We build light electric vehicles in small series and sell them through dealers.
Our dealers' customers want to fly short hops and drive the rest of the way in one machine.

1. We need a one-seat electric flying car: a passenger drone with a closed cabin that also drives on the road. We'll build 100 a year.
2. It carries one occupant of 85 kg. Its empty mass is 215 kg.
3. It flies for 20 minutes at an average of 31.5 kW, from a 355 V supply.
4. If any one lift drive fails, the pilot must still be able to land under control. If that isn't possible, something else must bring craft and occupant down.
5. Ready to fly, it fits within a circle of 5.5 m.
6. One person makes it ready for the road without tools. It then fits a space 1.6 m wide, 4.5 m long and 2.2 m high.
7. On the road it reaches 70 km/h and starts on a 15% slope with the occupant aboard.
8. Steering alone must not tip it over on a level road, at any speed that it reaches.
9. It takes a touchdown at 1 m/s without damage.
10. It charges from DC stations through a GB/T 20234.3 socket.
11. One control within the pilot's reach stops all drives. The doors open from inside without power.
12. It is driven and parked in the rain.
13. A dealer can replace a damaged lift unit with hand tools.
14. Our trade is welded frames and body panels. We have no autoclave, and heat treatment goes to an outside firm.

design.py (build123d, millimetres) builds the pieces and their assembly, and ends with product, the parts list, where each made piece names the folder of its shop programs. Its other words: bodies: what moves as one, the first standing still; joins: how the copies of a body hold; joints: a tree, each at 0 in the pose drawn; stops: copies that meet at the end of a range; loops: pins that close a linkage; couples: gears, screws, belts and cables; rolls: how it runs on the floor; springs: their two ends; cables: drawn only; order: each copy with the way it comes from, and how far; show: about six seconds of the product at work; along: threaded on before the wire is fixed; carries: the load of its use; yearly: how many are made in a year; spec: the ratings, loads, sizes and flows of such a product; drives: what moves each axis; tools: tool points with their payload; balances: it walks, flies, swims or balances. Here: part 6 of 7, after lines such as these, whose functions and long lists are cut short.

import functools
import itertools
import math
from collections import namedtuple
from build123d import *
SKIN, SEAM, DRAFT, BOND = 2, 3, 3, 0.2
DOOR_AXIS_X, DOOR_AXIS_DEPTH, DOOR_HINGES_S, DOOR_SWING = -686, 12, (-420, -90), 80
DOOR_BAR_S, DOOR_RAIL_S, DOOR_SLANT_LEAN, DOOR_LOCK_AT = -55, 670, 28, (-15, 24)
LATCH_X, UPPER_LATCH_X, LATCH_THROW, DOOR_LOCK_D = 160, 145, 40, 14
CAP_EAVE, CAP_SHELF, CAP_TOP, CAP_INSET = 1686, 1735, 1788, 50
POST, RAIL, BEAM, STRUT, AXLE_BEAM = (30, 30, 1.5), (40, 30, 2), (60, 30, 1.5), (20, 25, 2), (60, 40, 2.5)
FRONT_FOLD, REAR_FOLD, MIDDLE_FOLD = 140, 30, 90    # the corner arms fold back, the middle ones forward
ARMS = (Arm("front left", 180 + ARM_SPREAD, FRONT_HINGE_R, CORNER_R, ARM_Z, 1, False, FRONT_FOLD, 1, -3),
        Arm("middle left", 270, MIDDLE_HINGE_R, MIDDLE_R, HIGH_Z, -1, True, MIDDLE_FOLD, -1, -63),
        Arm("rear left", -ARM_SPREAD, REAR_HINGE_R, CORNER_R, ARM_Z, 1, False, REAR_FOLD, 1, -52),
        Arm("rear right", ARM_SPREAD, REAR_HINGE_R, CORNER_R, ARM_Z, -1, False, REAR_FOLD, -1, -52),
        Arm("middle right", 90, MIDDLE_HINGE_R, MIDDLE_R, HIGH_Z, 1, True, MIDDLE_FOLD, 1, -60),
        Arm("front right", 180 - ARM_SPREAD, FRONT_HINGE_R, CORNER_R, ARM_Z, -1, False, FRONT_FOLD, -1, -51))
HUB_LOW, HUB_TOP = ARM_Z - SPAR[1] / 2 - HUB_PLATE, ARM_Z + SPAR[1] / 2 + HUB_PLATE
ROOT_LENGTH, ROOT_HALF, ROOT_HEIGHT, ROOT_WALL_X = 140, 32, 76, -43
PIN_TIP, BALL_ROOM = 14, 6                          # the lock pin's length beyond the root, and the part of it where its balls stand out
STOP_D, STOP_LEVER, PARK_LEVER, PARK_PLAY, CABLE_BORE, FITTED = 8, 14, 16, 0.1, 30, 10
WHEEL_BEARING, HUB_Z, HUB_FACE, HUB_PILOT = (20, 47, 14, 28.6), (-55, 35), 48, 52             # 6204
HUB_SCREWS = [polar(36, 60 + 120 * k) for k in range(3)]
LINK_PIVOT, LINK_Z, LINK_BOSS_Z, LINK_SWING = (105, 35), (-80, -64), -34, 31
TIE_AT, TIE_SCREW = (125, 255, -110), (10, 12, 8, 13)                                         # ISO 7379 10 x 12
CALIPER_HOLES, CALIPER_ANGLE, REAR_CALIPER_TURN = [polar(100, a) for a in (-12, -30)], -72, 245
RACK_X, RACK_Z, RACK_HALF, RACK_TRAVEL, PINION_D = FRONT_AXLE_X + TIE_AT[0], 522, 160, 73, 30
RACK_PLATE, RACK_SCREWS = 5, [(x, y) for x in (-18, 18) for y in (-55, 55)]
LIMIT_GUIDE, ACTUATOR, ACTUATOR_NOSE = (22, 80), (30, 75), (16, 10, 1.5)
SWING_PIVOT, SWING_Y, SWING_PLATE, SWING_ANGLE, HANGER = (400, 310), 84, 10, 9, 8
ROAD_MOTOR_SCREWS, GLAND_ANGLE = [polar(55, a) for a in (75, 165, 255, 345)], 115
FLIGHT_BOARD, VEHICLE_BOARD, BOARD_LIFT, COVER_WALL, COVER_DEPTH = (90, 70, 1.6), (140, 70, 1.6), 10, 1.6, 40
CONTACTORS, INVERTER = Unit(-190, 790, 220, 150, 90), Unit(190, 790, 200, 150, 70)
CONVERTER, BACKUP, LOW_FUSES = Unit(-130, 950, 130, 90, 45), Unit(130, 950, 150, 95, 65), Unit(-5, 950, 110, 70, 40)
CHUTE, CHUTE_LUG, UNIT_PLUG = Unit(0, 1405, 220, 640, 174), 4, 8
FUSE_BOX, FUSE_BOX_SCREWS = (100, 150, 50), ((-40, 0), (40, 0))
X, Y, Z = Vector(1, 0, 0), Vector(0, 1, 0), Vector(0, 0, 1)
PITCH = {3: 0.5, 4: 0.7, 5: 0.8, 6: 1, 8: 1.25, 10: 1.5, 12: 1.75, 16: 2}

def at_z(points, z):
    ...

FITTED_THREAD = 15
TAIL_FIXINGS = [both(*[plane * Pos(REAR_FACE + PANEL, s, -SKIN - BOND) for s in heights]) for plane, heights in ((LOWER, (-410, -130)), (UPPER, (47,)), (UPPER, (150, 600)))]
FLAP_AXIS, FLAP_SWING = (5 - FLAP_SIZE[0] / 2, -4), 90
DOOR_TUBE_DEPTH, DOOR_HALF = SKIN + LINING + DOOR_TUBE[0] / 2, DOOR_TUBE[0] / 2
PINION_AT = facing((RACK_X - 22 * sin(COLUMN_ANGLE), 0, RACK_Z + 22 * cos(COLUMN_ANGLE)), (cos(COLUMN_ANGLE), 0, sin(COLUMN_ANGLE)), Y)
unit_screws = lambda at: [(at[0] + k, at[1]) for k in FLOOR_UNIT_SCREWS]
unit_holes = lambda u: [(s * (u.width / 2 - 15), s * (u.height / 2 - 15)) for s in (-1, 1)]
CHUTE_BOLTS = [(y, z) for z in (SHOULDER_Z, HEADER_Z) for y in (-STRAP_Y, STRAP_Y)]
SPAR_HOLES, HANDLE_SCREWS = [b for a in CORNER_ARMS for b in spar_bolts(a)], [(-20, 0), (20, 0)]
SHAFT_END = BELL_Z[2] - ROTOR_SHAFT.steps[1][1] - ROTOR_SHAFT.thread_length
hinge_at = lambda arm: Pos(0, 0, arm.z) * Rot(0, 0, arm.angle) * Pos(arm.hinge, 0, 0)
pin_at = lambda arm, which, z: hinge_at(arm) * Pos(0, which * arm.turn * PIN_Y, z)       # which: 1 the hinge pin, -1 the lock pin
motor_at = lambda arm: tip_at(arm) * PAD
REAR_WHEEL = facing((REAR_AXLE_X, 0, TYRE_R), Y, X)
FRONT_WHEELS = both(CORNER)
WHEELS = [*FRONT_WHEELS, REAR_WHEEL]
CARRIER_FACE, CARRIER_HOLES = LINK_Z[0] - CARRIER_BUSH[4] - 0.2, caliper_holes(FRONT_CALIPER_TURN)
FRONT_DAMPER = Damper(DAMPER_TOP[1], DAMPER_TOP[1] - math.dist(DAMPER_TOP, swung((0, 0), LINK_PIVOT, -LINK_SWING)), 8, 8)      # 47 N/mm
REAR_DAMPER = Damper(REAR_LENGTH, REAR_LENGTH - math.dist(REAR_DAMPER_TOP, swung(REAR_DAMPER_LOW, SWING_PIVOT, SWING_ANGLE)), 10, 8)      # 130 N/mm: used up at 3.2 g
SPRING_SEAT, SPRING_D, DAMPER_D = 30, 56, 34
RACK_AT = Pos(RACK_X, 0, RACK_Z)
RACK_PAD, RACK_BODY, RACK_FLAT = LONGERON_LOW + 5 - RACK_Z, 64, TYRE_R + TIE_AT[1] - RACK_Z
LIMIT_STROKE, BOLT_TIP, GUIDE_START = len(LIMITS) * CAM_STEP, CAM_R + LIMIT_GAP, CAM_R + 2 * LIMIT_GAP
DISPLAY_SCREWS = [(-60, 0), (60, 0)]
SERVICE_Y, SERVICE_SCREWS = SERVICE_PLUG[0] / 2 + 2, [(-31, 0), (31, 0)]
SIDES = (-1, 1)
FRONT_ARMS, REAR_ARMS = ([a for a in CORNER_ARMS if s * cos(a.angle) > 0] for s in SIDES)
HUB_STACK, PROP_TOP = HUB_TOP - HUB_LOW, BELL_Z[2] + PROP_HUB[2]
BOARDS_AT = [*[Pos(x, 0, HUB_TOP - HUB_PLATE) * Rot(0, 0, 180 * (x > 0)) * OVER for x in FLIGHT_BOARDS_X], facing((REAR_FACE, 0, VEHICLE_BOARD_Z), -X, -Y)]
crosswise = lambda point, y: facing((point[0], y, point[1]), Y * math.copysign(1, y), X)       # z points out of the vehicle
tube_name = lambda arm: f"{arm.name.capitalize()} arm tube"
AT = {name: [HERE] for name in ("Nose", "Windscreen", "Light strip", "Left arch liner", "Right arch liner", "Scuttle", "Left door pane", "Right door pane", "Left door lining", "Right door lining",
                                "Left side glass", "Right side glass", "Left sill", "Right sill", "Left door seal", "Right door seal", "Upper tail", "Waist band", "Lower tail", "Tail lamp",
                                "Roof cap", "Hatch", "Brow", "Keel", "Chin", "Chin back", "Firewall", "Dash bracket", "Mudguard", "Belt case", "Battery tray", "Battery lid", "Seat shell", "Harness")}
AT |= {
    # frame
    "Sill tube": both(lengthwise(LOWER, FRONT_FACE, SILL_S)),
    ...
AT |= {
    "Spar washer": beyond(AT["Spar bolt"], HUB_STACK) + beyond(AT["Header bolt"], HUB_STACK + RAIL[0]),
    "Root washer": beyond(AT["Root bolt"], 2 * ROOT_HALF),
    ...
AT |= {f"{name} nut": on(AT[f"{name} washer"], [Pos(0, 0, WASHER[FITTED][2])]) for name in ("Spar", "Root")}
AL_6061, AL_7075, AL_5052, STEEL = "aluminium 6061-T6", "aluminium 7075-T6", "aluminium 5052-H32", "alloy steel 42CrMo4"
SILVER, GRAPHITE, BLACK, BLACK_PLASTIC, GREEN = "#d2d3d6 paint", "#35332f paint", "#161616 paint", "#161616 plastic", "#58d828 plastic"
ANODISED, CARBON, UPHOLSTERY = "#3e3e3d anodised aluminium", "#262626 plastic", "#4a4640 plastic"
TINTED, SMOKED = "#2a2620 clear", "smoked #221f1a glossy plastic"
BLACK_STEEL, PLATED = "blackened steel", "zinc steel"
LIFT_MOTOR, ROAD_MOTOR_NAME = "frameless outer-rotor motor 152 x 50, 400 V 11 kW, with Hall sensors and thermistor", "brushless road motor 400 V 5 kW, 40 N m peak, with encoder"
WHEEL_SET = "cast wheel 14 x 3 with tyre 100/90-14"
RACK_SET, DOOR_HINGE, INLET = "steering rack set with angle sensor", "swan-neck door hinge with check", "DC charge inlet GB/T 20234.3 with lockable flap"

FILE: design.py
HARNESS, INDEXER = "four-point harness with steel anchors", "latching tooth brake 12 V 5 N m with absolute angle sensor"
LATCH = "two-point electric door latch 12 V with door switch and Bowden cable"
TORQUE_ROD, LIMIT_ACTUATOR = "link rod with two rod ends 8", "self-locking linear actuator 12 V, 150 N, stroke 30, with position sensor, CAN"


def made(material, finish, inside=None):
    return {"material": material, "finish": finish} | ({"inside": inside} if inside else {})


def bought(name, grams=None, finish=None, material=None, threads=None):
    return {k: v for k, v in {"bought": name, "grams": grams, "finish": finish, "material": material, "threads": threads}.items() if v}


xyz = lambda v: [round(c, 4) for c in v]
male = lambda d, z0, z1, pitch=None: [{"male": True, "d": d, "pitch": pitch or PITCH[d], "from": [0, 0, z0], "to": [0, 0, z1]}]
female = lambda d, starts, way, depth, pitch=None: [{"male": False, "d": d, "pitch": pitch or PITCH[d], "from": xyz(s), "to": xyz(Vector(*s) + way * depth)} for s in starts]
fitted_bolt = lambda grip: bought(f"close-tolerance socket bolt M10 class 12.9, grip {grip:g}", None, BLACK_STEEL, STEEL, male(FITTED, -grip - 1, -grip - 1 - FITTED_THREAD))
lock_seat = lambda hand: female(DOOR_LOCK_D, [(DOOR_LOCK_AT[0], hand * DOOR_LOCK_AT[1], 0)], -Z, 9, 1)
FLOOR_THREADS = female(5, at_z(unit_screws((0, 0)), 0), Z, 12)
# screws in tapped holes go in with medium thread lock, and the edges of tubes and bores that cables pass are broken
PIECES = {
    "Sill tube": made(AL_6061, BLACK),
    "Roof rail": made(AL_6061, BLACK),
    "Hinge post": made(AL_6061, BLACK),
    "Rear post": made(AL_6061, BLACK),
    "Screen post": made(AL_6061, BLACK),
    "Rear pillar": made(AL_6061, BLACK),
    "Screen pillar": made(AL_6061, BLACK),
    "Floor beam": made(AL_6061, BLACK),
    "Battery beam": made(AL_6061, BLACK),
    "Tail beam": made(AL_6061, BLACK),
    "Middle beam": made(AL_6061, BLACK),
    "Hanger beam": made(AL_6061, BLACK),
    "Dash beam": made(AL_6061, BLACK),
    "Shoulder beam": made(AL_6061, BLACK),
    "Front header": made(AL_6061, BLACK),
    "Rear header": made(AL_6061, BLACK),
    "Longeron": made(AL_6061, BLACK),
    "Guide longeron": made(AL_6061, BLACK),
    "Limit guide": made(AL_6061, BLACK),
    "Brace": made(AL_6061, BLACK),
    "Axle beam": made(AL_6061, BLACK),
    "Nose stay": made(AL_6061, BLACK),
    "Jamb": made(AL_6061, BLACK),
    "Post bush": made(AL_6061, BLACK),
    "Door post": made(AL_6061, BLACK),
    "Door bar": made(AL_6061, BLACK),
    "Door knee": made(AL_6061, BLACK),
    "Door stile": made(AL_6061, BLACK),
    "Door slant": made(AL_6061, BLACK),
    "Door rail": made(AL_6061, BLACK),
    "Door hoop": made(AL_6061, BLACK),
    "Door bush": made(AL_6061, BLACK),
    "Front spar": made(AL_7075, ANODISED),
    "Rear spar": made(AL_7075, ANODISED),
    "Cross spar": made(AL_6061, ANODISED),
    "Header sleeve": made(AL_6061, BLACK),
    "Battery sleeve": made(AL_6061, BLACK),
    "Strap sleeve": made(AL_6061, BLACK),
    "Dash sleeve": made(AL_6061, BLACK),
    "Hanger sleeve": made(AL_6061, BLACK),
    "Floor bar": made(AL_6061, BLACK),
    "Spar sleeve": made(AL_7075, AL_7075),
    "Riser sleeve": made(AL_6061, AL_6061),
    "Root sleeve": made(AL_7075, AL_7075),
    "Bulkhead grommet": bought("edge grommet, bulkhead port", None, "black rubber", "rubber"),
    "Firewall grommet": bought("edge grommet, firewall port", None, "black rubber", "rubber"),
    "Battery grommet": bought("five-way cable seal, EPDM", None, "black rubber", "rubber"),
    "Hub grommet": bought("edge grommet, hub port", None, "black rubber", "rubber"),
    "Earth screw": bought("ISO4762 M6x8", finish=BLACK_STEEL),
    "Steering head": made(AL_6061, BLACK),
    "Rack plate": made(AL_6061, BLACK),
    "Hanger": made(AL_6061, BLACK),
    "Hanger cheek": made(AL_6061, BLACK),
    "Floor": made(AL_5052, ANODISED),
    "Firewall": made(AL_5052, ANODISED),
    "Horn": bought("disc horn 12 V 18 W", 110, BLACK, "mild steel S235", female(6, [(0, 0, 0)], Z, 12)),
    "Horn screw": bought("ISO4762 M6x10", finish=BLACK_STEEL),
    "Bulkhead": made(AL_5052, ANODISED),
    "Nose": made("ABS", SILVER),
    "Windscreen": made("PC", SMOKED),
    "Scuttle": made("ABS", BLACK_PLASTIC),
    "Left arch liner": made("ABS", SILVER),
    "Right arch liner": made("ABS", SILVER),
    "Liner rivet": bought("push rivet 5 x 7", 0.2, BLACK_PLASTIC, "PA6"),
    "Left door pane": made("acrylic", TINTED),
    "Right door pane": made("acrylic", TINTED),
    "Left door lining": made("ABS", BLACK_PLASTIC),
    "Right door lining": made("ABS", BLACK_PLASTIC),
    "Left side glass": made("acrylic", SMOKED),
    "Right side glass": made("acrylic", SMOKED),
    "Left sill": made("ABS", SILVER),
    "Right sill": made("ABS", SILVER),
    "Left door seal": bought("self-adhesive EPDM foam profile with a 4.4 bead", 25, "black rubber", "foam"),
    "Right door seal": bought("self-adhesive EPDM foam profile with a 4.4 bead", 25, "black rubber", "foam"),
    "Pillar seal": bought("self-adhesive EPDM foam strip 9 x 9", 10, "black rubber", "foam"),
    "Jamb seal": bought("self-adhesive EPDM foam strip 9 x 6", 10, "black rubber", "foam"),
    "Keeper": made("stainless steel 304", "stainless steel 304"),
    "Hatch": made("ABS", GRAPHITE),
    "Tail bracket": made(AL_5052, AL_5052),
    "Tail nut": bought("CLINCH M6"),
    "Tail screw": bought("ISO4762 M6x8", finish=BLACK_STEEL),
    "Upper tail": made("ABS", SILVER),
    "Waist band": made("ABS", GRAPHITE),
    "Lower tail": made("ABS", SILVER),
    "Roof cap": made("ABS", GRAPHITE),
    "Roof lid": made("ABS", GRAPHITE),
    "Lid seal": bought("self-adhesive EPDM foam gasket, 3 thick", 10, "black rubber", "foam"),
    "Riser collar": bought("EPDM foam collar, 8 thick", 2, "black rubber", "foam"),
    "Spar collar": bought("EPDM foam collar, 50 long", 8, "black rubber", "foam"),
    "Brow": made("ABS", BLACK_PLASTIC),
    "Keel": made("ASA", BLACK_PLASTIC),
    "Chin": made("ABS", BLACK),
    "Chin back": made("ABS", BLACK_PLASTIC),
    "Grille": made(AL_5052, ANODISED),
    "Light strip": bought("flexible LED light strip 12 V 3 W", 60, "white plastic", "PVC"),
    "Tail lamp": bought("LED tail and brake lamp 12 V, 2 W and 4 W", 160, "#b01818 plastic", "PC"),
    "Nose lamp": bought("LED lamp bar 12 V 2.5 W, with a 2 W amber indicator", 12, "white plastic", "PC"),
    "Front marker": bought("LED marker lamp 70, 12 V 0.5 W", 8, GREEN, "PC"),
    "Side marker": bought("LED marker lamp 130, 12 V 0.5 W, with a 2 W amber indicator", 12, GREEN, "PC"),
    "Charge inlet": bought(INLET, 550, BLACK_PLASTIC, "PA6-GF30"),
    "Charge flap": bought(INLET, 50, SILVER, "ABS"),
    "Lower hub plate": made(AL_7075, ANODISED),
    "Upper hub plate": made(AL_7075, ANODISED),
    "Spar bolt": fitted_bolt(HUB_STACK),
    "Header bolt": fitted_bolt(HUB_STACK + RAIL[0]),
    "Spar washer": bought("ISO7089 M10"),
    "Spar nut": bought("ISO7040 M10"),
    "Left riser": made(AL_7075, ANODISED),
    "Right riser": made(AL_7075, ANODISED),
    "Riser cover": made(AL_5052, ANODISED),
    "Riser plug": bought("blind grommet 25", None, "black rubber", "rubber"),
    "Riser screw": bought("ISO4762 M10x80", finish=BLACK_STEEL),
    "Lifting eye": bought("lifting eye DIN 580 M8", 60, BLACK_STEEL, "steel C45", male(8, 0, -13)),
    "Cap pillar": bought("hexagon spacer M6", 12, ANODISED, AL_6061, male(6, 0, -12) + female(6, [(0, 0, CAP_SHELF - SKIN - HUB_TOP)], -Z, 14)),
    "Pillar nut": bought("ISO7040 M6"),
    "Cap knob": bought("knurled knob screw M6 x 16", 20, ANODISED, AL_6061, male(6, 0, -16)),
    "Fuse box": bought("sealed distribution box 400 V with six 80 A fuses, keyed sockets and a signal hub with an isolating CAN gateway", 600, BLACK_PLASTIC, "PA6-GF30", female(5, at_z(FUSE_BOX_SCREWS, 0), Z, 12)),
    "Fuse box screw": bought("ISO4762 M5x12", finish=BLACK_STEEL),
    "Antenna": bought("GNSS receiver with antenna and compass, 3.3 V", 40, BLACK_PLASTIC, "ABS"),
    "Flight board": made("FR4", "green"),
    "Vehicle board": made("FR4", "green"),
    "Flight cover": made("ASA", BLACK_PLASTIC),
    "Vehicle cover": made("ASA", BLACK_PLASTIC),
    "Board mount": bought("damping spacer M3 x 10 with brass inserts", 2, BLACK_PLASTIC, "PA6", female(3, [(0, 0, 0)], Z, BOARD_LIFT)),
    "Mount screw": bought("ISO4762 M3x6", finish=BLACK_STEEL),
    "Board screw": bought("ISO4762 M3x10", finish=BLACK_STEEL),
    "Hinge root": made(AL_7075, ANODISED),
    "Root bolt": fitted_bolt(2 * ROOT_HALF),
    "Root washer": bought("ISO7089 M10"),
    "Root nut": bought("ISO7040 M10"),
    "Stop dowel": bought("heavy slotted spring pin ISO 8752 8 x 75", material="spring steel"),
    "Lock switch": bought("inductive proximity switch M8 x 1, 12 V", 10, "stainless steel 304", "stainless steel 304", male(8, 0, -22, 1)),
    "Pin switch": bought("inductive proximity switch, flat 28 x 16 x 8, 12 V, range 3", 10, BLACK_PLASTIC, "PA6"),
    "Pin switch spacer": bought("spacer sleeve 3.2 x 6 x 6", None, ANODISED, AL_6061),
    "Pin switch screw": bought("ISO4762 M3x20", finish=BLACK_STEEL),
    "Lanyard screw": bought("ISO4762 M3x6", finish=BLACK_STEEL),
    "Conduit bush": bought("conduit bush NW 14, 23 x 12", None, BLACK_PLASTIC, "PA6"),
    "Hinge tongue": made(AL_7075, ANODISED),
    "Hinge bush": bought("flanged plain bush 14 x 16 x 12", material="phosphor bronze"),
    "Hinge pin": made(STEEL, PLATED),
    "Hinge nut": bought("ISO7040 M10"),
    "Lock pin": bought("ball lock pin 14 x 76 with lanyard", 130, BLACK_STEEL, "stainless steel 420"),
    "Front left arm tube": bought("carbon fibre tube 50 x 43, front left, cut and drilled", 670, CARBON, "carbon fibre"),
    "Middle left arm tube": bought("carbon fibre tube 50 x 43, middle left, cut and drilled", 470, CARBON, "carbon fibre"),
    "Rear left arm tube": bought("carbon fibre tube 50 x 43, rear left, cut and drilled", 580, CARBON, "carbon fibre"),
    "Rear right arm tube": bought("carbon fibre tube 50 x 43, rear right, cut and drilled", 580, CARBON, "carbon fibre"),
    "Middle right arm tube": bought("carbon fibre tube 50 x 43, middle right, cut and drilled", 470, CARBON, "carbon fibre"),
    "Front right arm tube": bought("carbon fibre tube 50 x 43, front right, cut and drilled", 670, CARBON, "carbon fibre"),
    "Collar bolt": bought("ISO4762 M6x65", finish=BLACK_STEEL),
    "Collar washer": bought("ISO7089 M6"),
    "Collar nut": bought("DIN1587 M6", finish=BLACK_STEEL),
    "End fitting": made(AL_6061, ANODISED),
    "Fitting bolt": bought("ISO4762 M6x65", finish=BLACK_STEEL),
    "Fitting nut": bought("ISO7040 M6"),
    "Elbow cap": made("ASA", BLACK_PLASTIC),
    "Motor controller": bought("reversing four-quadrant motor controller 400 V 80 A, two CAN ports, brake output", 900, GRAPHITE, AL_6061),
    "Controller screw": bought("ISO4762 M4x60", finish=BLACK_STEEL),
    "Motor base": made(AL_6061, ANODISED),
    "Motor screw, thread lock": bought("ISO4762 M8x25", finish=BLACK_STEEL),
    "Lift stator": bought(LIFT_MOTOR, 2650, "copper", "electrical steel M270-35A"),
    "Magnet ring": bought(LIFT_MOTOR, 980, BLACK, "mild steel S235"),
    "Stator key": bought("ISO2338 3x8"),
    "Ring screw, thread lock": bought("ISO7380 M3x10", finish=BLACK_STEEL),
    "Index lock": bought(INDEXER, 100, BLACK, AL_6061),
    "Index hub": bought(INDEXER, 30, PLATED, "steel C45", male(10, SHAFT_END + 10, SHAFT_END)),
    "Index lock screw": bought("ISO4762 M4x40", finish=BLACK_STEEL),
    "Motor bearing outer ring": bought("BEARING 6004"),
    "Motor bearing inner ring": bought("BEARING 6004"),
    "Motor distance tube": made(AL_6061, AL_6061),
    "Motor bell": made(AL_6061, ANODISED),
    "Rotor shaft": made(STEEL, PLATED),
    "Rotor nut": bought("ISO7040 M16"),
    "CCW propeller": bought("carbon propeller 57 x 22 CCW", 550, CARBON, "carbon fibre"),
    "CW propeller": bought("carbon propeller 57 x 22 CW", 550, CARBON, "carbon fibre"),
    "Clamp plate": made(AL_7075, ANODISED),
    "Propeller screw, thread lock": bought("ISO4762 M8x40", finish=BLACK_STEEL),
    "Tyre": bought(WHEEL_SET, 2700, "black rubber", "rubber"),
    "Wheel": bought(WHEEL_SET, 2500, BLACK, "aluminium A356", female(8, at_z(HUB_SCREWS, HUB_Z[0]), Z, 15) + female(8, at_z(HUB_SCREWS, HUB_FACE), -Z, 20)),
    "Wheel bearing outer ring": bought("BEARING 6204"),
    "Wheel bearing inner ring": bought("BEARING 6204"),
    "Wheel distance tube": made(AL_6061, AL_6061),
    "Brake disc": made("stainless steel 420", "stainless steel 420"),
    "Disc screw, thread lock": bought("ISO7380 M8x16"),
    "Wheel cover": made("ABS", "#a4a4a6 paint", BLACK_PLASTIC),
    "Hub trim": made("PETG", BLACK_PLASTIC),
    "Trim spacer": bought("spacer sleeve 8.4 x 11 x 10", None, PLATED, "mild steel S235"),
    "Hub screw": bought("ISO4762 M8x25", finish=BLACK_STEEL),
    "Hub button": made(AL_6061, AL_6061),
    "Reflector": bought("wheel reflector", 5, GREEN, "acrylic"),
    "Left leg": made(AL_7075, ANODISED),
    "Right leg": made(AL_7075, ANODISED),
    "Left link": made(AL_7075, ANODISED),
    "Right link": made(AL_7075, ANODISED),
    "Left caliper": bought("hydraulic brake caliper, left", 420, BLACK, "aluminium A356", female(8, at_z(CALIPER_HOLES, CARRIER_FACE), Z, 20)),
    "Right caliper": bought("hydraulic brake caliper, right", 420, BLACK, "aluminium A356", female(8, [(x, -y, CARRIER_FACE) for x, y in CALIPER_HOLES], Z, 20)),
    "Rear caliper": bought("hydraulic brake caliper with parking lever, rear", 520, BLACK, "aluminium A356", female(8, at_z(CALIPER_HOLES, -SWING_Y), Z, 20)),
    "Caliper screw, thread lock": bought("ISO4762 M8x25", finish=BLACK_STEEL),
    "Caliper carrier": made(AL_7075, ANODISED),
    "Carrier bush": bought("flanged plain bush 30 x 34 x 12, PTFE-lined", material="phosphor bronze"),
    "Torque rod": bought(TORQUE_ROD, 75, PLATED, "steel C45"),
    "Torque rod ball": bought(TORQUE_ROD, 8, "chrome", "steel C45"),
    "Torque rod washer": bought("ISO7089 M8"),
    "Torque rod keeper washer": bought("ISO7089 M8"),
    "Torque rod screw, thread lock": bought("ISO4762 M8x25", finish=BLACK_STEEL),
    "Rear caliper screw": bought("ISO4762 M8x25", finish=BLACK_STEEL),
    "Kingpin": made(STEEL, PLATED),
    "Kingpin bush": bought("flanged plain bush 25 x 30 x 20, PTFE-lined", material="phosphor bronze"),
    "Kingpin washer": bought("ISO7089 M16"),
    "Kingpin nut": bought("ISO7040 M16"),
    "Link pin": made(STEEL, PLATED),
    "Link bush": bought("flanged plain bush 20 x 24 x 16", material="phosphor bronze"),
    "Link washer": bought("ISO7089 M12"),
    "Link nut": bought("ISO7040 M12"),
    "Front axle": made(STEEL, PLATED),
    "Front axle nut": bought("ISO7040 M16"),
    "Front damper body": bought("front coil-over damper", 380, BLACK, AL_6061),
    "Front damper rod": bought("front coil-over damper", 140, "chrome", "steel C45"),
    "Front damper spring": bought("front coil-over damper", 480, BLACK, "spring steel"),
    "Front eye sleeve": bought("top-hat damper sleeve 8 x 12 x 8", None, PLATED, "steel C45"),
    "Front eye screw": bought("ISO4762 M8x30", finish=BLACK_STEEL),
    "Rear damper body": bought("rear coil-over damper", 380, BLACK, AL_6061),
    "Rear damper rod": bought("rear coil-over damper", 140, "chrome", "steel C45"),
    "Rear damper spring": bought("rear coil-over damper", 700, BLACK, "spring steel"),
    "Damper lug": made(AL_6061, BLACK),
    "Rear eye sleeve": bought("top-hat damper sleeve 8 x 12 x 8", None, PLATED, "steel C45"),
    "Rear eye screw": bought("ISO4762 M8x45", finish=BLACK_STEEL),
    "Rear eye washer": bought("ISO7089 M8"),
    "Rear eye nut": bought("ISO7040 M8"),
    "Rack housing": bought(RACK_SET, 500, AL_6061, "aluminium A356", female(8, at_z(RACK_SCREWS, RACK_PAD), -Z, 18)),
    "Rack": bought(RACK_SET, 950, "steel C45", "steel C45", female(8, [(0, s * RACK_HALF, RACK_FLAT) for s in SIDES], -Z, 17)),
    "Pinion": bought(RACK_SET, 180, "steel C45", "steel C45"),
    "Rack screw, thread lock": bought("ISO4762 M8x20", finish=BLACK_STEEL),
    "Tie rod": bought("tie rod with two rod ends 10", 130, PLATED, "steel C45"),
    "Tie rod screw": bought("shoulder screw ISO 7379 10 x 12", None, BLACK_STEEL, STEEL, male(8, 0, -TIE_SCREW[3])),
    "Steering column": made(AL_7075, ANODISED),
    "Limit cam": made(AL_7075, ANODISED),
    "Limit bolt": made(STEEL, PLATED),
    "Limit actuator case": bought(LIMIT_ACTUATOR, 160, BLACK, AL_6061, male(ACTUATOR_NOSE[0], 0, 1 - ACTUATOR_NOSE[1], ACTUATOR_NOSE[2])),
    "Limit actuator rod": bought(LIMIT_ACTUATOR, 20, "stainless steel 304", "stainless steel 304", male(6, 0, -9)),
    "Column bush": bought("flanged plain bush 20 x 24 x 8", material="phosphor bronze"),
    "Column bolt": bought("ISO4762 M5x40", finish=BLACK_STEEL),
    "Steering wheel bolt": bought("ISO4762 M5x40", finish=BLACK_STEEL),
    "Column nut": bought("ISO7040 M5"),
    "Steering wheel": bought("steering wheel 300", 750, BLACK, AL_6061),
    "Dash bracket": made(AL_5052, ANODISED),
    "Dash bolt": bought("ISO4762 M6x45", finish=BLACK_STEEL),
    "Dash nut": bought("ISO7040 M6"),
    "Display": bought("display 9 inch, 12 V 6 W, CAN", 500, BLACK_PLASTIC, "ABS", female(5, at_z(DISPLAY_SCREWS, 0), Z, 12)),
    "Display screw": bought("ISO4762 M5x12", finish=BLACK_STEEL),
    "Stop button": bought("emergency stop button 22 mm with guard and two contacts", 60, "#c0281e plastic", "PA6", male(22, 0, -20, 1.5)),
    "Stop button nut": bought("ring nut M22 x 1.5", 3, BLACK_PLASTIC, "PA6", female(22, [(0, 0, 0)], Z, 5, 1.5)),
    "Lamp switch": bought("four-way stalk switch 22 mm", 45, BLACK_PLASTIC, "PA6", male(22, 0, -20, 1.5)),
    "Key switch": bought("key switch 22 mm", 55, "chrome", "zinc", male(22, 0, -20, 1.5)),
    "Switch nut": bought("ring nut M22 x 1.5", 3, BLACK_PLASTIC, "PA6", female(22, [(0, 0, 0)], Z, 5, 1.5)),
    "Brake pedal": bought("brake pedal unit with tandem master cylinder, parking pedal and Hall sensor", 750, BLACK, "aluminium A356", FLOOR_THREADS),
    "Drive pedal": bought("floor pedal unit with Hall sensor", 330, BLACK_PLASTIC, "PA6-GF30", FLOOR_THREADS),
    "Joystick": bought("three-axis joystick with twin Hall sensors, two CAN ports", 600, BLACK_PLASTIC, "PA6-GF30", FLOOR_THREADS),
    "Range finder": bought("laser range finder 12 V", 60, BLACK_PLASTIC, "ABS", FLOOR_THREADS),
    "Floor unit screw": bought("ISO4762 M5x20", finish=BLACK_STEEL),
    "Range finder screw": bought("ISO4762 M5x10", finish=BLACK_STEEL),
    "Swing plate": made(AL_6061, BLACK),
    "Pivot tube": made(AL_6061, BLACK),
    "Swing brace": made(AL_6061, BLACK),
    "Tube plug": bought("ribbed tube plug 30", 4, BLACK_PLASTIC, "LDPE"),
    "Swing bush": bought("flanged plain bush 20 x 24 x 16", material="phosphor bronze"),
    "Swing pin": bought("ISO4762 M12x260", finish=BLACK_STEEL),
    "Swing sleeve": made(STEEL, PLATED),
    "Swing washer": bought("ISO7089 M12"),
    "Swing nut": bought("ISO7040 M12"),
    "Rear axle": made(STEEL, PLATED),
    "Rear washer": bought("ISO7089 M16"),
    "Rear nut": bought("ISO7040 M16"),
    "Left axle spacer": made(AL_6061, AL_6061),
    "Right axle spacer": made(AL_6061, AL_6061),
    "Road motor stator": bought(ROAD_MOTOR_NAME, 5200, BLACK, "aluminium A356", female(8, [(x, -y, 0) for x, y in ROAD_MOTOR_SCREWS], Z, 18)),
    "Road motor rotor": bought(ROAD_MOTOR_NAME, 2800, "steel C45", "steel C45"),
    "Road motor screw": bought("ISO4762 M8x25", finish=BLACK_STEEL),
    "Motor pulley": bought("pulley HTD 8M, 24 teeth", 220, AL_6061, AL_6061),
    "Wheel pulley": bought("pulley HTD 8M, 112 teeth", 1000, ANODISED, AL_6061),
    "Drive belt": bought("toothed belt HTD 1360-8M, 25 wide, carbon cord", 170, "black rubber", "rubber"),
    "Belt case": made("ABS", BLACK_PLASTIC),
    "Belt case screw": bought("ISO4762 M5x12", finish=BLACK_STEEL),
    "Mudguard": made("ABS", GRAPHITE),
    "Mudguard screw": bought("ISO4762 M5x20", finish=BLACK_STEEL),
    "Mudguard nut": bought("ISO7040 M5"),
    "Door hinge leaf": bought(DOOR_HINGE, 55, BLACK_STEEL, "mild steel S235"),
    "Door hinge arm": bought(DOOR_HINGE, 100, BLACK_STEEL, "mild steel S235"),
    "Leaf screw": bought("ISO4762 M6x20", finish=BLACK_STEEL),
    "Hinge arm screw": bought("ISO4762 M6x20", finish=BLACK_STEEL),
    "Latch screw": bought("ISO4762 M6x20", finish=BLACK_STEEL),
    "Keeper screw": bought("TAPPING 4.8x13"),
    "Left latch case": bought(f"{LATCH}, left", 140, BLACK_PLASTIC, "zinc", lock_seat(1)),
    "Left latch bolt": bought(f"{LATCH}, left", 60, PLATED, "zinc"),
    "Right latch case": bought(f"{LATCH}, right", 140, BLACK_PLASTIC, "zinc", lock_seat(-1)),
    "Right latch bolt": bought(f"{LATCH}, right", 60, PLATED, "zinc"),
    "Door lock": bought("push-button key cylinder M14 x 1", 35, BLACK, "zinc", male(DOOR_LOCK_D, -DOOR_TUBE_DEPTH - DOOR_HALF, -DOOR_TUBE_DEPTH - DOOR_HALF - 8, 1)),
    "Battery tray": made(AL_5052, AL_5052),
    "Battery lid": made(AL_5052, ANODISED),
    "Battery seal": bought("self-adhesive silicone foam strip 9 x 4.5", 8, "black rubber", "foam"),
    "Fire barrier": bought("mica sheet 0.5", 230, "#b8a878 plastic", "mica"),
    "Battery vent": bought("battery vent with burst membrane, 100 x 20", 25, BLACK_PLASTIC, "PA6-GF30"),
    "Service plug": bought("service disconnect 400 V with 250 A fuse", 250, "#e0661a plastic", "PA6-GF30", female(5, at_z(SERVICE_SCREWS, 0), Z, 12)),
    "Service plug screw": bought("ISO4762 M5x10", finish=BLACK_STEEL),
    "Battery module": bought("lithium battery module 88.8 V 14.8 Ah 1314 Wh, with protection and thermistor", 5800, "#30506e plastic", "PC"),
    "Module pad": bought("foam strip 50 x 30", 40, "black rubber", "foam"),
    "Pole boot": bought("terminal boot 22, silicone, 1000 V", 4, "#e0661a rubber", "rubber"),
    "Battery bolt": bought("ISO4762 M8x55", finish=BLACK_STEEL),
    "Battery nut": bought("ISO7040 M8"),
    "Seat rail": made(AL_6061, BLACK),
    "Seat leg": made(AL_6061, BLACK),
    "Seat stud": made(AL_6061, BLACK),
    "Seat leg bolt": bought("ISO4762 M8x60", finish=BLACK_STEEL),
    "Seat stud bolt": bought("ISO4762 M8x80", finish=BLACK_STEEL),

    "Seat shell": made("ABS", BLACK_PLASTIC),
    "Seat pad": bought("seat cushion of energy-absorbing foam", 350, UPHOLSTERY, "foam"),
    "Back pad": bought("back cushion", 230, UPHOLSTERY, "foam"),
    "Harness": bought(HARNESS, 450, BLACK_PLASTIC, "webbing"),
    "Left lap anchor": bought(HARNESS, 80, PLATED, "steel C45"),
    "Right lap anchor": bought(HARNESS, 80, PLATED, "steel C45"),
    "Shoulder anchor": bought(HARNESS, 50, PLATED, "steel C45"),
    "Seat washer": bought("ISO7093 M6"),
    "Seat screw": bought("ISO4762 M6x16", finish=BLACK_STEEL),
    "Lap belt bolt": bought("ISO4762 M8x55", finish=BLACK_STEEL),
    "Lap belt nut": bought("ISO7040 M8"),
    "Shoulder bolt": bought("ISO4762 M8x55", finish=BLACK_STEEL),
    "Parachute bolt": bought("ISO4762 M8x45", finish=BLACK_STEEL),
    "Parachute nut": bought("ISO7040 M8"),
    "Parachute": bought("ballistic rescue parachute with four-leg bridle, 400 kg", 9000, GRAPHITE, AL_6061, female(8, [(y, z - CHUTE.z, 0) for y, z in CHUTE_BOLTS[2:]], Z, 18)),
    "Parachute handle": bought("release handle with Bowden cable and two switches", 110, "#c0281e paint", AL_6061, female(5, at_z(HANDLE_SCREWS, 0), Z, 12)),
    "Handle screw": bought("ISO4762 M5x12", finish=BLACK_STEEL),
    "Contactor box": bought("contactor box 400 V with two 350 A contactors, road and charge contactors, fuses, precharge, insulation monitor, interlock loop and battery manager (CAN, GB/T 27930)", 2500, GRAPHITE, AL_6061, female(5, at_z(unit_holes(CONTACTORS), 0), Z, 12)),
    "Road inverter": bought("road motor controller 400 V 40 A, CAN", 1800, GRAPHITE, AL_6061, female(5, at_z(unit_holes(INVERTER), 0), Z, 12)),
    "Converter": bought("DC converter 400 V to 12 V 25 A", 550, GRAPHITE, AL_6061, female(5, at_z(unit_holes(CONVERTER), 0), Z, 12)),
    "Backup battery": bought("LiFePO4 backup battery 12.8 V 6 Ah with protection and thermistor", 850, GRAPHITE, AL_6061, female(5, at_z(unit_holes(BACKUP), 0), Z, 12)),
    "12 V fuse box": bought("sealed 12 V fuse box with two diode-isolated inputs, battery charger and four fused outputs", 300, BLACK_PLASTIC, "PA6-GF30", female(5, at_z(unit_holes(LOW_FUSES), 0), Z, 12)),
    "Unit screw, thread lock": bought("ISO4762 M5x10", finish=BLACK_STEEL),
}
for name, piece in PIECES.items():
    if "bought" not in piece:
        piece["folder"] = name.lower().replace(" ", "_")


# ================================================================ bodies, joins and joints
def of(*names, part=(0, 1)):
    """The copies of these pieces; part (i, n) takes the i-th of n equal shares."""
    i, n = part
    return [f"{name}-{k + 1}" for name in names for k in range(i * len(AT[name]) // n, (i + 1) * len(AT[name]) // n)]


def place_of(copy):
    name, number = copy.rsplit("-", 1)
    return AT[name][int(number) - 1]


def tube_of(arm):
    return f"{tube_name(arm)}-1"


def propeller_of(arm):
    return f"{'CCW' if arm.hand > 0 else 'CW'} propeller-{[a for a in ARMS if a.hand == arm.hand].index(arm) + 1}"


def joint(name, kind, on, moves, place, axis, span=None, **more):
    return {"name": name, "type": kind, "on": on, "moves": moves, "at": xyz(place.position), "axis": xyz(axis), **({"range": list(span)} if span else {}), **more}


def join(how, these, those):
    JOINS.extend([a, b, how] for a in these for b in those)


def hang_damper(name, kind, i, damper, upper, lower):
    """A coil-over between two bodies: it swings on its upper eye and is pinned at the lower one."""
    body, piston, spring = of(*[f"{kind} damper {p}" for p in ("body", "rod", "spring")], part=(i, 2))
    at = place_of(body)
    BODIES.update({name: [body, spring], f"{name} rod": [piston]})
    JOINTS.extend([joint(f"{name} eye", "hinge", upper, name, at * Pos(0, 0, damper.length), Y, (-15, 15)), joint(f"{name} stroke", "slide", name, f"{name} rod", at, way_of(at), (0, round(damper.stroke, 3)))])
    LOOPS.append({"between": [f"{name} rod", lower], "at": xyz(at.position), "axis": xyz(Y)})
    SPRINGS.append({"copy": spring, "from": [f"{name} rod", xyz((at * Pos(0, 0, SPRING_SEAT)).position)], "to": [name, xyz((at * Pos(0, 0, damper.length - SPRING_SEAT)).position)]})
    return [piston, body]


way_of = lambda place, local=Z: (place * Pos(local)).position - place.position
HANDS, DOOR_FRAME = ("left", "right"), ("Door post", "Door bar", "Door stile", "Door slant", "Door rail", "Door hoop", "Door knee")
LONGERONS, SEAT_FRAME = of("Longeron", "Guide longeron"), ("Seat rail", "Seat leg", "Seat stud")
BODIES, JOINS, JOINTS, STOPS_AT, LOOPS, SPRINGS, DRIVES = {"frame": of("Sill tube")}, [], [], [], [], [], []
LOCK_LIFT, STEERING_LOCK = ROOT_HEIGHT + PIN_TIP + 2, RACK_TRAVEL / math.radians(PINION_D / 2)
# how the rotors are turned for folding: across the arms to fold one arm at a time, or from LANDED until all blades lie along the road, where their tooth brakes hold them without power
CROSSWISE, LANDED, LENGTHWISE = (dict(zip((f"{a.name} rotor" for a in ARMS), turns)) for turns in ((-60, 45, -30, -5, 80, -70), (150, 50, 15, 85, 260, -100), (50, 145, 15, 85, 145, 10)))

for i, arm in enumerate(ARMS):
    mine = lambda *names: of(*names, part=(i, len(ARMS)))
    limb, rotor, lock, fold = (f"{arm.name} {word}" for word in ("arm", "rotor", "lock", "fold"))
    BODIES[limb] = [tube_of(arm), *mine("Hinge tongue", "Hinge bush", "Collar bolt", "Collar washer", "Collar nut", "End fitting", "Fitting bolt", "Fitting nut", "Elbow cap", "Motor controller",
                                        "Controller screw", "Motor base", "Motor screw, thread lock", "Lift stator", "Stator key", "Motor bearing outer ring", "Index lock", "Index lock screw")]
    BODIES[rotor] = [propeller_of(arm), *mine("Motor bell", "Magnet ring", "Ring screw, thread lock", "Rotor shaft", "Rotor nut", "Index hub", "Motor bearing inner ring", "Motor distance tube", "Clamp plate",
                                               "Propeller screw, thread lock")]
    BODIES[lock] = mine("Lock pin")
    join("glue", [tube_of(arm)], mine("Hinge tongue", "End fitting"))
    # the elbow cap sits in silicone, which is cut to reach the motor's screws
    for how, a, b in (("press", "Hinge bush", "Hinge tongue"), ("press", "Stop dowel", "Hinge root"), ("glue", "Elbow cap", "End fitting"), ("glue", "Lift stator", "Motor base"),
                      ("press", "Stator key", "Motor base"), ("glue", "Conduit bush", "Hinge root"),
                      ("press", "Motor bearing outer ring", "Motor base"), ("press", "Motor bearing inner ring", "Rotor shaft"), ("press", "Rotor shaft", "Motor bell"), ("glue", "Magnet ring", "Motor bell")):
        join(how, mine(a), mine(b))
    middle = arm.name.replace("front", "middle")
    first = {f"{middle} lock": LOCK_LIFT, f"{middle} fold": MIDDLE_FOLD} if arm in FRONT_ARMS else {}
    JOINTS += [joint(lock, "slide", "frame", lock, pin_at(arm, -1, 0), Z, (0, LOCK_LIFT), comes_out=True),
               joint(fold, "hinge", "frame", limb, pin_at(arm, 1, 0), Z * arm.turn, (0, arm.fold), after={lock: LOCK_LIFT, **CROSSWISE, **first}, holds_by=mine("Lock pin", "Hinge tongue")),
               joint(rotor, "hinge", limb, rotor, motor_at(arm), way_of(motor_at(arm)) * (-1 if arm.hangs else 1))]
    STOPS_AT += [{"joint": fold, "at": 0, "between": mine("Hinge tongue", "Hinge root")}, {"joint": fold, "at": arm.fold, "between": mine("Hinge tongue", "Stop dowel")},
                 {"joint": lock, "at": 0, "between": mine("Lock pin", "Hinge root")}]
    # with 85 kg aboard, hovering takes 31 N m. With one rotor out four carry the weight on 50 N m at most, for the minute that a landing takes, and the one opposite
    #   turns either way, down to 300 N backward: with the fittings' roll that leaves about 50 N m of yaw or more in both directions, whichever rotor has failed
    DRIVES.append({"joint": rotor, "by": mine("Lift stator", "Magnet ring"), "rated": 35, "peak": 65, "speed": 3100 * 6, "brake": True})

BODIES["limit bolt"] = of("Limit bolt", "Limit actuator rod")
BODIES["steering wheel"] = of("Pinion", "Steering column", "Limit cam", "Steering wheel", "Column bolt", "Steering wheel bolt", "Column nut")
BODIES["rack"] = ["Rack-1", *of("Tie rod screw")[::2]]
BODIES["swing arm"] = [*of("Swing plate", "Pivot tube", "Swing brace", "Tube plug", "Swing bush", "Rear axle", "Left axle spacer", "Right axle spacer", "Rear caliper", "Rear caliper screw", "Road motor stator",
                           "Road motor screw", "Drive belt", "Belt case", "Belt case screw", "Mudguard", "Mudguard screw", "Mudguard nut", "Damper lug"), "Rear washer-1", "Rear nut-1",
                       *[c for c in of("Rear eye sleeve", "Rear eye washer", "Rear eye screw", "Rear eye nut") if place_of(c).position.X > SWING_PIVOT[0]],
                       *of("Wheel bearing inner ring", "Wheel distance tube", part=(2, 3))]
BODIES["road rotor"] = of("Road motor rotor", "Motor pulley")
BODIES["charge flap"] = of("Charge flap")
WHEEL_PIECES = ("Tyre", "Wheel", "Wheel bearing outer ring", "Brake disc", "Disc screw, thread lock", "Hub screw")
BODIES["rear wheel"] = [*of(*WHEEL_PIECES, part=(2, 3)), "Wheel pulley-1"]
JOINTS += [joint("steering wheel", "hinge", "frame", "steering wheel", PINION_AT, way_of(PINION_AT), (-round(STEERING_LOCK, 2), round(STEERING_LOCK, 2)), holds_by="hand"),
           joint("rack", "slide", "frame", "rack", RACK_AT, Y, (-RACK_TRAVEL, RACK_TRAVEL)),
           joint("steering limiter", "slide", "frame", "limit bolt", AT["Limit bolt"][0], -Y, (0, LIMIT_STROKE)),
           joint("swing arm", "hinge", "frame", "swing arm", crosswise(SWING_PIVOT, -1), -Y, (0, SWING_ANGLE)),
           joint("rear wheel", "hinge", "swing arm", "rear wheel", REAR_WHEEL, -Y),
           joint("road rotor", "hinge", "swing arm", "road rotor", AT["Road motor rotor"][0], -Y),
           joint("charge flap", "hinge", "frame", "charge flap", AT["Charge flap"][0] * Pos(FLAP_AXIS[0], 0, FLAP_AXIS[1]), way_of(AT["Charge flap"][0], -Y), (0, FLAP_SWING),
                 holds_by=of("Charge flap", "Charge inlet"))]
STOPS_AT += [{"joint": "rack", "at": s * RACK_TRAVEL, "between": ["Rack-1", "Rack housing-1"]} for s in SIDES]
DRIVES.append({"joint": "rear wheel", "by": of("Road motor stator", "Road motor rotor"), "rated": 75, "peak": 180, "speed": 675 * 6})
DRIVES.append({"joint": "steering limiter", "by": of("Limit actuator case", "Limit actuator rod"), "rated": 150, "peak": 200, "speed": 15})
COUPLES = [{"follows": "rack", "drive": "steering wheel", "ratio": round(math.radians(PINION_D / 2), 6), "between": ["Rack-1", "Pinion-1"], "unit": True},
           {"follows": "road rotor", "drive": "rear wheel", "between": ["Motor pulley-1", "Wheel pulley-1"], "belt": "Drive belt-1"}]

for i, hand in enumerate(HANDS):
    mine = lambda *names: of(*names, part=(i, 2))
    own = lambda *names: of(*[f"{hand.title()} {name}" for name in names])
    leg, link, carrier, stay, wheel, tie, door, latch = (f"{hand} {word}" for word in ("leg", "link", "carrier", "torque rod", "wheel", "tie rod", "door", "latch"))
    rack_end, leg_end = mine("Tie rod screw")
    top_eye, low_eye = (of("Front eye screw", "Front eye sleeve", part=(2 * i + k, 4)) for k in (0, 1))
    carrier_end, fixed_end = (of("Torque rod ball", "Torque rod washer", "Torque rod keeper washer", "Torque rod screw, thread lock", part=(2 * i + k, 4)) for k in (0, 1))
    BODIES[leg] = [*own("leg"), *mine("Kingpin", "Kingpin washer", "Kingpin nut", "Link pin", "Link washer", "Link nut"), *top_eye, *fixed_end, leg_end]
    BODIES[link] = [*own("link"), *mine("Link bush", "Front axle", "Front axle nut"), *low_eye, *of("Wheel bearing inner ring", "Wheel distance tube", part=(i, 3))]
    BODIES[carrier] = [*mine("Caliper carrier", "Carrier bush", "Caliper screw, thread lock"), *own("caliper"), *carrier_end]
    BODIES[stay] = mine("Torque rod")
    BODIES[wheel] = [*of(*WHEEL_PIECES, part=(i, 3)), *mine("Wheel cover", "Hub trim", "Trim spacer", "Hub button", "Reflector")]
    BODIES[tie] = mine("Tie rod")
    BODIES[door] = [*own("door pane", "door lining", "latch case"), *mine(*DOOR_FRAME, "Door bush", "Door hinge arm", "Hinge arm screw", "Latch screw", "Door lock")]
    latches = list(zip((latch, f"{hand} upper latch"), own("latch bolt"), own("latch case")))
    hinge = place_of(mine("Door hinge leaf")[0])
    JOINTS += [joint(f"{hand} kingpin", "hinge", "frame", leg, AT["Steering head"][i], Z, (-32, 32)),
               joint(tie, "hinge", "rack", tie, place_of(rack_end), Z, (-15, 15)),
               joint(link, "hinge", leg, link, AT["Link pin"][i], Y, (0, LINK_SWING)),
               joint(carrier, "hinge", link, carrier, FRONT_WHEELS[i], -Y, (-1, LINK_SWING + 1)),
               joint(stay, "hinge", leg, stay, place_of(fixed_end[0]), Y, (-1, LINK_SWING + 1)),
               joint(wheel, "hinge", link, wheel, FRONT_WHEELS[i], -Y),
               joint(door, "hinge", "frame", door, hinge, way_of(hinge, -Y), (0, DOOR_SWING), after={latch: LATCH_THROW}, holds_by=[own("latch bolt")[0], mine("Keeper")[0]])]
    for name, bolt, case in latches:
        BODIES[name] = [bolt]
        JOINTS.append(joint(name, "slide", door, name, place_of(bolt), -X, (0, LATCH_THROW), holds_by=[bolt, case]))
        STOPS_AT += [{"joint": name, "at": end, "between": [bolt, case]} for end in (0, LATCH_THROW)]
    COUPLES.append({"follows": latches[1][0], "drive": latch, "ratio": 1, "cable": True})
    LOOPS.append({"between": [tie, leg], "at": xyz(place_of(leg_end).position), "axis": xyz(Z)})
    LOOPS.append({"between": [stay, carrier], "at": xyz(place_of(carrier_end[0]).position), "axis": xyz(Y)})
    front_stop, rear_stop = hang_damper(f"{hand} front damper", "Front", i, FRONT_DAMPER, leg, link), hang_damper(f"{hand} rear damper", "Rear", i, REAR_DAMPER, "frame", "swing arm")
    STOPS_AT += [*[{"joint": link, "at": end, "between": front_stop} for end in (0, LINK_SWING)], {"joint": "swing arm", "at": i * SWING_ANGLE, "between": rear_stop},
                 {"joint": door, "at": DOOR_SWING, "between": [mine("Door hinge arm")[0], mine("Door hinge leaf")[0]]}]
    for a, *others in (("Sill tube", "Hinge post", "Rear post"), ("Screen post", "Hinge post", "Screen pillar"), ("Rear pillar", "Rear post"), ("Roof rail", "Screen pillar", "Rear pillar"),
                       ("Nose stay", "Hinge post"), ("Jamb", "Sill tube", "Rear post"), ("Post bush", "Hinge post"), ("Door post", "Door bar"), ("Door rail", "Door slant", "Door stile"),
                       ("Door hoop", "Door post", "Door bar"), SEAT_FRAME, ("Damper lug", "Swing plate")):
        join("weld", mine(a), mine(*others))
    join("weld", [LONGERONS[i]], ["Middle beam-1", "Axle beam-1", *mine("Brace", "Rack plate")])
    for k, member in enumerate(("Door post", "Door post", "Door bar", "Door rail")):
        join("weld", of("Door bush", part=(4 * i + k, 8)), mine(member))
    for knee, others in zip(mine("Door knee"), (("Door bar", "Door stile"), ("Door post", "Door slant"))):
        join("weld", [knee], mine(*others))
    for a, others in (("Sill tube", of("Floor beam", "Battery beam", "Tail beam")), ("Hinge post", ["Middle beam-1", "Dash beam-1"]), ("Rear post", of("Hanger beam")), ("Rear pillar", of("Shoulder beam")),
                      ("Roof rail", of("Front header", "Rear header")), ("Hanger cheek", of("Hanger beam")), ("Brace", ["Floor beam-1"]), ("Steering head", of("Axle beam")),
                      ("Nose stay", of("Axle beam")), ("Hanger", of("Tail beam", "Hanger beam")), ("Swing plate", of("Pivot tube", "Swing brace"))):
        join("weld", mine(a), others)
    for these, those in ((mine("Kingpin", "Link pin"), own("leg")), (mine("Kingpin bush"), mine("Steering head")), (mine("Link bush"), own("link")), (mine("Swing bush"), of("Pivot tube")),
                         (mine("Tube plug"), of("Swing brace")), (mine("Carrier bush"), mine("Caliper carrier"))):
        join("press", these, those)
    join("snap", mine("Liner rivet"), own("arch liner"))
    # panels and glazing sit in elastic polyurethane about 1.5 thick, which takes up their growth in the sun; the bond line is drawn thinner
    for these, those in ((own("door lining"), own("door pane") + mine(*DOOR_FRAME[:-1])), (own("side glass"), mine("Screen pillar", "Roof rail", "Screen post") + own("door seal")),
                         (own("sill"), mine("Sill tube")), (own("arch liner"), of("Nose")), (mine("Hinge post"), of("Nose")), (mine("Screen pillar"), of("Windscreen")),
                         (mine("Rear post", "Rear pillar"), of("Bulkhead")), (mine("Rear pillar"), mine("Pillar seal")), (mine("Jamb"), mine("Jamb seal")), (mine("Wheel cover"), mine("Hub trim", "Reflector")),
                         (mine("Hub trim"), mine("Hub button")), (mine("Nose lamp"), of("Chin")), (mine("Side marker"), of("Waist band")), (mine("Antenna"), of("Upper hub plate")),
                         (own("riser"), mine("Riser cover", "Riser plug")), (mine("Riser collar", "Lid seal"), of("Roof cap")), (mine("Battery seal"), of("Battery tray"))):
        join("glue", these, those)
for sleeve, members in (("Header sleeve", of("Front header", "Rear header")), ("Battery sleeve", of("Battery beam", "Tail beam", "Tail beam", "Battery beam")), ("Strap sleeve", of("Shoulder beam", "Rear header")),
                        ("Dash sleeve", of("Dash beam")), ("Hanger sleeve", of("Hanger beam")), ("Limit guide", of("Guide longeron"))):
    for i, member in enumerate(members):
        join("weld", of(sleeve, part=(i, len(members))), [member])
join("weld", of("Floor bar")[:2], of("Floor beam")[:2])
join("weld", of("Floor bar")[2:], ["Floor beam-2", "Battery beam-1"])
take = lambda name, *counts: [list(itertools.islice(rest, n)) for rest in [iter(of(name))] for n in counts]
CORNER_SPARS, TAIL_PANELS = of("Front spar", "Rear spar"), of("Lower tail", "Waist band", "Upper tail")
for i, member in enumerate(CORNER_SPARS):
    join("glue", of("Spar sleeve", "Root sleeve", "Spar collar", part=(i, len(CORNER_SPARS))), [member])
join("glue", of("Riser sleeve"), of("Cross spar"))
JOINS += [[boot, min(of("Battery module"), key=lambda m: (place_of(m).position - place_of(boot).position).length), "press"] for boot in of("Pole boot")]
TAIL_BRACKETS = dict(zip(TAIL_PANELS, take("Tail bracket", *map(len, TAIL_FIXINGS))))
for panel, brackets in TAIL_BRACKETS.items():
    join("glue", brackets, [panel])
    JOINS += [[b.replace("bracket", "nut"), b, "press"] for b in brackets]
for grommet, wall in (("Bulkhead", "Bulkhead"), ("Firewall", "Firewall"), ("Battery", "Battery lid"), ("Hub", "Upper hub plate")):
    join("glue", of(f"{grommet} grommet"), of(wall))
for i in range(len(WHEELS)):
    join("press", of("Wheel bearing outer ring", part=(i, 3)), of("Wheel", part=(i, 3)))
for a, others in (("Floor", of("Floor beam", "Battery beam", "Tail beam")[1:]), ("Scuttle", of("Dash beam")), ("Roof cap", of("Hatch")), ("Firewall", ["Middle beam-1", "Dash beam-1", "Floor-1"]), ("Windscreen", of("Light strip", "Nose")), ("Waist band", of("Tail lamp")),
                  ("Brow", of("Roof cap", "Keel")), ("Keel", of("Front marker")), ("Chin back", of("Axle beam", "Chin")), ("Chin", of("Grille")), ("Lower tail", of("Charge inlet")),
                  ("Battery tray", of("Battery module")), ("Fire barrier", of("Battery lid", "Module pad")), ("Bulkhead", of("Battery vent")), ("Seat shell", of("Seat pad", "Back pad"))):
    join("glue", of(a), others)
join("glue", of("Motor pulley"), of("Road motor rotor"))      # on its key, with retaining compound
join("glue", of("Column bush"), of("Dash bracket"))


# ================================================================ order of assembly
def put(copies, way, travel):
    return {"put": copies, "from": xyz(Vector(*way).normalized()), "travel": travel}


def lead(copies, *moves):
    return {"put": copies, "path": [xyz(m) for m in moves]}


def axial(copies, travel, sense=1):
    """Each along its own z axis; those that go the same way make one step."""
    ways = {}
    for copy in copies:
        ways.setdefault(tuple(xyz(way_of(place_of(copy)) * sense)), []).append(copy)
    return [put(together, way, travel) for way, together in ways.items()]


def apart(copies, travel, *moves):
    """One at a time, each along its own z axis after the moves that bring it there."""
    return [lead([copy], way_of(place_of(copy)) * travel, *moves) for copy in copies]


def singly(names, travel, part=(0, 1), sense=1):
    return [step for name in names for step in axial(of(name, part=part), travel, sense)]


def group(name, first, *steps):
    return {"group": name, "steps": [{"put": first}, *steps]}


def bearing_pair(kind, part, way):
    """The lower bearing, the distance tube and the upper bearing."""
    low, high = zip(of(f"{kind} bearing outer ring", part=part), of(f"{kind} bearing inner ring", part=part))
    return [put(list(low), -way, 60), put(of(f"{kind} distance tube", part=part), way, 120), put(list(high), way, 60)]


def wheel_group(name, i):
    part = (i, len(WHEELS))
    return group(name, of("Wheel", "Tyre", part=part), *bearing_pair("Wheel", part, way_of(WHEELS[i])), *singly(["Brake disc"], 60, part, -1), *singly(["Disc screw, thread lock"], 40, part))


def damper_group(end, i):
    return group(f"{HANDS[i]} {end.lower()} damper", of(*[f"{end} damper {word}" for word in ("body", "rod", "spring")], part=(i, 2)), *singly([f"{end} eye sleeve"], 20, (i, 2)))


def arm_steps(i, arm):
    part, name = (i, len(ARMS)), arm.name
    mine = lambda *names: of(*names, part=part)
    out, up = way_of(hinge_at(arm), X), way_of(motor_at(arm))
    return [group(f"{name} bell", mine("Motor bell"), put(mine("Rotor shaft"), up, 130), put(mine("Magnet ring"), -up, 130), *axial(mine("Ring screw, thread lock"), 20)),
            group(f"{name} motor", mine("Motor base"), *bearing_pair("Motor", part, up), *axial(mine("Stator key"), 45), put(mine("Lift stator"), up, 80), put([f"@{name} bell"], up, 130),
                  put(mine("Rotor nut"), -up, 40)),
            group(f"{name} arm", mine("Hinge tongue"), *axial(mine("Hinge bush"), 40), put([tube_of(arm)], out, 120), *singly(["Collar bolt", "Collar washer", "Collar nut"], 80, part),
                  put(mine("End fitting"), out, 150), *singly(["Fitting bolt", "Fitting nut"], 80, part), put([f"@{name} motor"], up, 60), *axial(mine("Motor screw, thread lock"), 90),
                  put(mine("Index lock", "Index hub"), -up, 90), *axial(mine("Index lock screw"), 70), put(mine("Elbow cap"), out, 120), *axial(mine("Motor controller"), 40, -1), *axial(mine("Controller screw"), 80)),
            group(f"{name} root", mine("Hinge root"), put(mine("Lock switch", "Conduit bush"), -out, 130), put(mine("Pin switch spacer"), -Z, 20), put(mine("Pin switch"), -Z, 20), *singly(["Pin switch screw", "Lanyard screw"], 25, part)),
            put([f"@{name} root"], out, 120), *singly(["Root bolt", "Root washer", "Root nut"], 100, part), put([f"@{name} arm"], out, 80), *singly(["Hinge pin", "Hinge nut", "Lock pin", "Stop dowel"], 110, part),
            put([propeller_of(arm)], up, 50), put(mine("Clamp plate"), up, 40), *axial(mine("Propeller screw, thread lock"), 60)]


def leg_steps(i, hand):
    mine = lambda *names: of(*names, part=(i, 2))
    return [group(f"{hand} leg", of(f"{hand.title()} leg"), put(mine("Kingpin"), Z, 60)), put([f"@{hand} leg"], -Z, 400), *singly(["Kingpin washer", "Kingpin nut"], 40, (i, 2)),
            put(mine("Tie rod"), Z, 20), *axial(mine("Tie rod screw"), 40)]


def corner_steps(i, hand):
    part, out = (i, 2), Y * SIDES[i]
    mine = lambda *names: of(*names, part=part)
    own = lambda name: of(f"{hand.title()} {name}")
    return [group(f"{hand} carrier", mine("Caliper carrier"), *axial(mine("Carrier bush"), 30)),
            group(f"{hand} link", own("link"), *axial(mine("Link bush"), 60), put([f"@{hand} carrier"], -out, 30), put(mine("Front axle"), -out, 170)),
            put(mine("Link pin"), -out, 130), put([f"@{hand} link"], out, 120), *singly(["Link washer", "Link nut"], 40, part),
            damper_group("Front", i), put([f"@{hand} front damper"], -out, 80), *axial(mine("Front eye screw"), 60),
            put(mine("Torque rod washer"), out, 40), put(mine("Torque rod", "Torque rod ball"), out, 40), put(mine("Torque rod keeper washer"), out, 40),
            *axial(mine("Torque rod screw, thread lock"), 40),
            wheel_group(f"{hand} wheel", i), put([f"@{hand} wheel", *own("caliper")], out, 160), *axial(mine("Front axle nut"), 60), *axial(mine("Caliper screw, thread lock"), 40),
            group(f"{hand} cover", mine("Wheel cover"), put(mine("Hub trim"), -out, 40), put(mine("Reflector"), -out, 40), put(mine("Hub button"), out, 20)),
            put([f"@{hand} cover"], out, 40), put(mine("Trim spacer"), out, 40), *axial(of("Hub screw", part=(i, 3)), 50)]


def door_steps(i, hand):
    part, out = (i, 2), Y * SIDES[i]
    mine = lambda *names: of(*names, part=part)
    own = lambda *names: of(*[f"{hand.title()} {name}" for name in names])
    return [*[put(list(unit), X, 80) for unit in zip(mine("Door hinge leaf"), mine("Door hinge arm"))], *axial(mine("Leaf screw"), 120), put(own("sill"), out, 150),
            group(f"{hand} glass", own("side glass"), put(own("door seal"), -out, 150)), put([f"@{hand} glass"], out, 200),
            group(f"{hand} door frame", mine("Door post"), put(mine("Door bar"), X, 30), *[put(mine(name), Z, 60) for name in ("Door knee", "Door stile", "Door slant", "Door rail")],
                  put(mine("Door hoop"), -out, 40), *axial(mine("Door bush"), 40)),
            group(f"{hand} door", own("door pane"), put(own("door lining"), -out, 150), put([f"@{hand} door frame"], -out, 150)),
            put([f"@{hand} door"], out, 200), *apart(mine("Hinge arm screw"), 30, X * 150, -out * 130, Z * 750),
            *[step for k, rise in enumerate((450, -250)) for step in (lead(own("latch case", "latch bolt")[k::2], -X * 45, -out * 20, -X * 250, -out * 130, Z * rise),
                                                                      *apart(mine("Latch screw")[2 * k:2 * k + 2], 30, -X * 300, -out * 110, Z * rise))], *axial(mine("Door lock"), 40)]


def spar_group(i, arm):
    part = (i, len(CORNER_SPARS))
    return group(f"{arm.name} spar", [CORNER_SPARS[i]], *singly(["Spar sleeve", "Root sleeve"], 70, part), put(of("Spar collar", part=part), way_of(hinge_at(arm), X), 260))


def riser_group(i, hand):
    return group(f"{hand} riser", of(f"{hand.title()} riser"), *[put(of(name, part=(i, 2)), X, 60) for name in ("Riser plug", "Riser cover")])


def bracket_steps(panel):
    steps = []
    for bracket in TAIL_BRACKETS[panel]:
        name = bracket.lower()
        steps += [group(name, [bracket], put([bracket.replace("bracket", "nut")], X, 50)), lead([f"@{name}"], -way_of(place_of(bracket)) * 5, -X * 150)]
    return steps


def board_steps(k):
    part = (k, len(BOARDS_AT))
    return [*singly(["Board mount", "Mount screw"], 20, part), *axial([of("Flight board", "Vehicle board")[k]], 20), *axial([of("Flight cover", "Vehicle cover")[k]], 50), *singly(["Board screw"], 45, part)]


COLUMN_WAY = way_of(PINION_AT)
ORDER = [
    # the welded cage
    {"put": ["Sill tube-1"]}, put(of("Floor beam", "Battery beam", "Tail beam"), Y, 60), put(["Sill tube-2"], Y, 60), put(of("Floor bar"), Z, 30),
    put(of("Hinge post", "Rear post"), Z, 60), put(["Middle beam-1", "Dash beam-1"], -X, 60),
    put(of("Hanger beam"), X, 80), put(of("Screen post", "Rear pillar"), Z, 60), put(of("Shoulder beam"), X, 60), put(of("Screen pillar"), Z, 60), put(of("Roof rail"), Z, 60),
    put(of("Front header"), -X, 400), put(of("Rear header"), X, 60), put(LONGERONS, -X, 60), *singly(["Limit guide"], 100), put(of("Brace"), -Z, 320), put(of("Axle beam"), -X, 60),
    *[put([stay], Y * s, 150) for stay, s in zip(of("Nose stay"), SIDES)], put(of("Steering head", "Rack plate"), -Z, 350), put(of("Hanger", "Hanger cheek"), X, 60),
    *[put([jamb], Y * s, 40) for jamb, s in zip(of("Jamb"), SIDES)], *singly(["Header sleeve", "Battery sleeve", "Strap sleeve", "Dash sleeve", "Hanger sleeve", "Post bush"], 70), *axial(of("Kingpin bush"), 60),
    # floor, walls and steering
    lead(of("Floor"), -X * 51, Z * 520, -Y * 800), group("firewall", of("Firewall"), *singly(["Firewall grommet"], 80)), lead(["@firewall"], X * 2, Z * 25, -Y * 800), *singly(["Horn", "Horn screw"], 50),
    *singly(["Brake pedal", "Drive pedal", "Joystick", "Range finder", "Floor unit screw", "Range finder screw"], 60),
    put(of("Rack housing", "Rack", "Pinion"), -Z, 350), *axial(of("Rack screw, thread lock"), 80), *[step for i, hand in enumerate(HANDS) for step in leg_steps(i, hand)],
    put(of("Scuttle"), -X, 120), put(of("Limit cam"), COLUMN_WAY, 60), put(of("Steering column"), COLUMN_WAY, 400), *axial(["Column bolt-1", "Column nut-1"], 42),
    group("limiter", of("Limit actuator case", "Limit actuator rod"), put(of("Limit bolt"), -Y, 30)), put(["@limiter"], Y, 100),
    group("dash", of("Dash bracket"), *singly(["Column bush", "Display", "Display screw", "Stop button", "Lamp switch", "Key switch", "Stop button nut", "Switch nut"], 55)), put(["@dash"], COLUMN_WAY, 290), *singly(["Dash bolt", "Dash nut"], 55),
    group("bulkhead", of("Bulkhead"), *singly(["Contactor box", "Road inverter", "Converter", "Backup battery", "12 V fuse box", "Unit screw, thread lock", "Bulkhead grommet"], 30), *board_steps(2)),
    put(["@bulkhead"], X, 200), *singly(["Earth screw"], 30),
    # battery and seat
    group("lid", of("Battery lid"), put(of("Fire barrier"), -Z, 150), *singly(["Battery grommet", "Service plug", "Service plug screw"], 25), put(of("Module pad"), -Z, 150)),
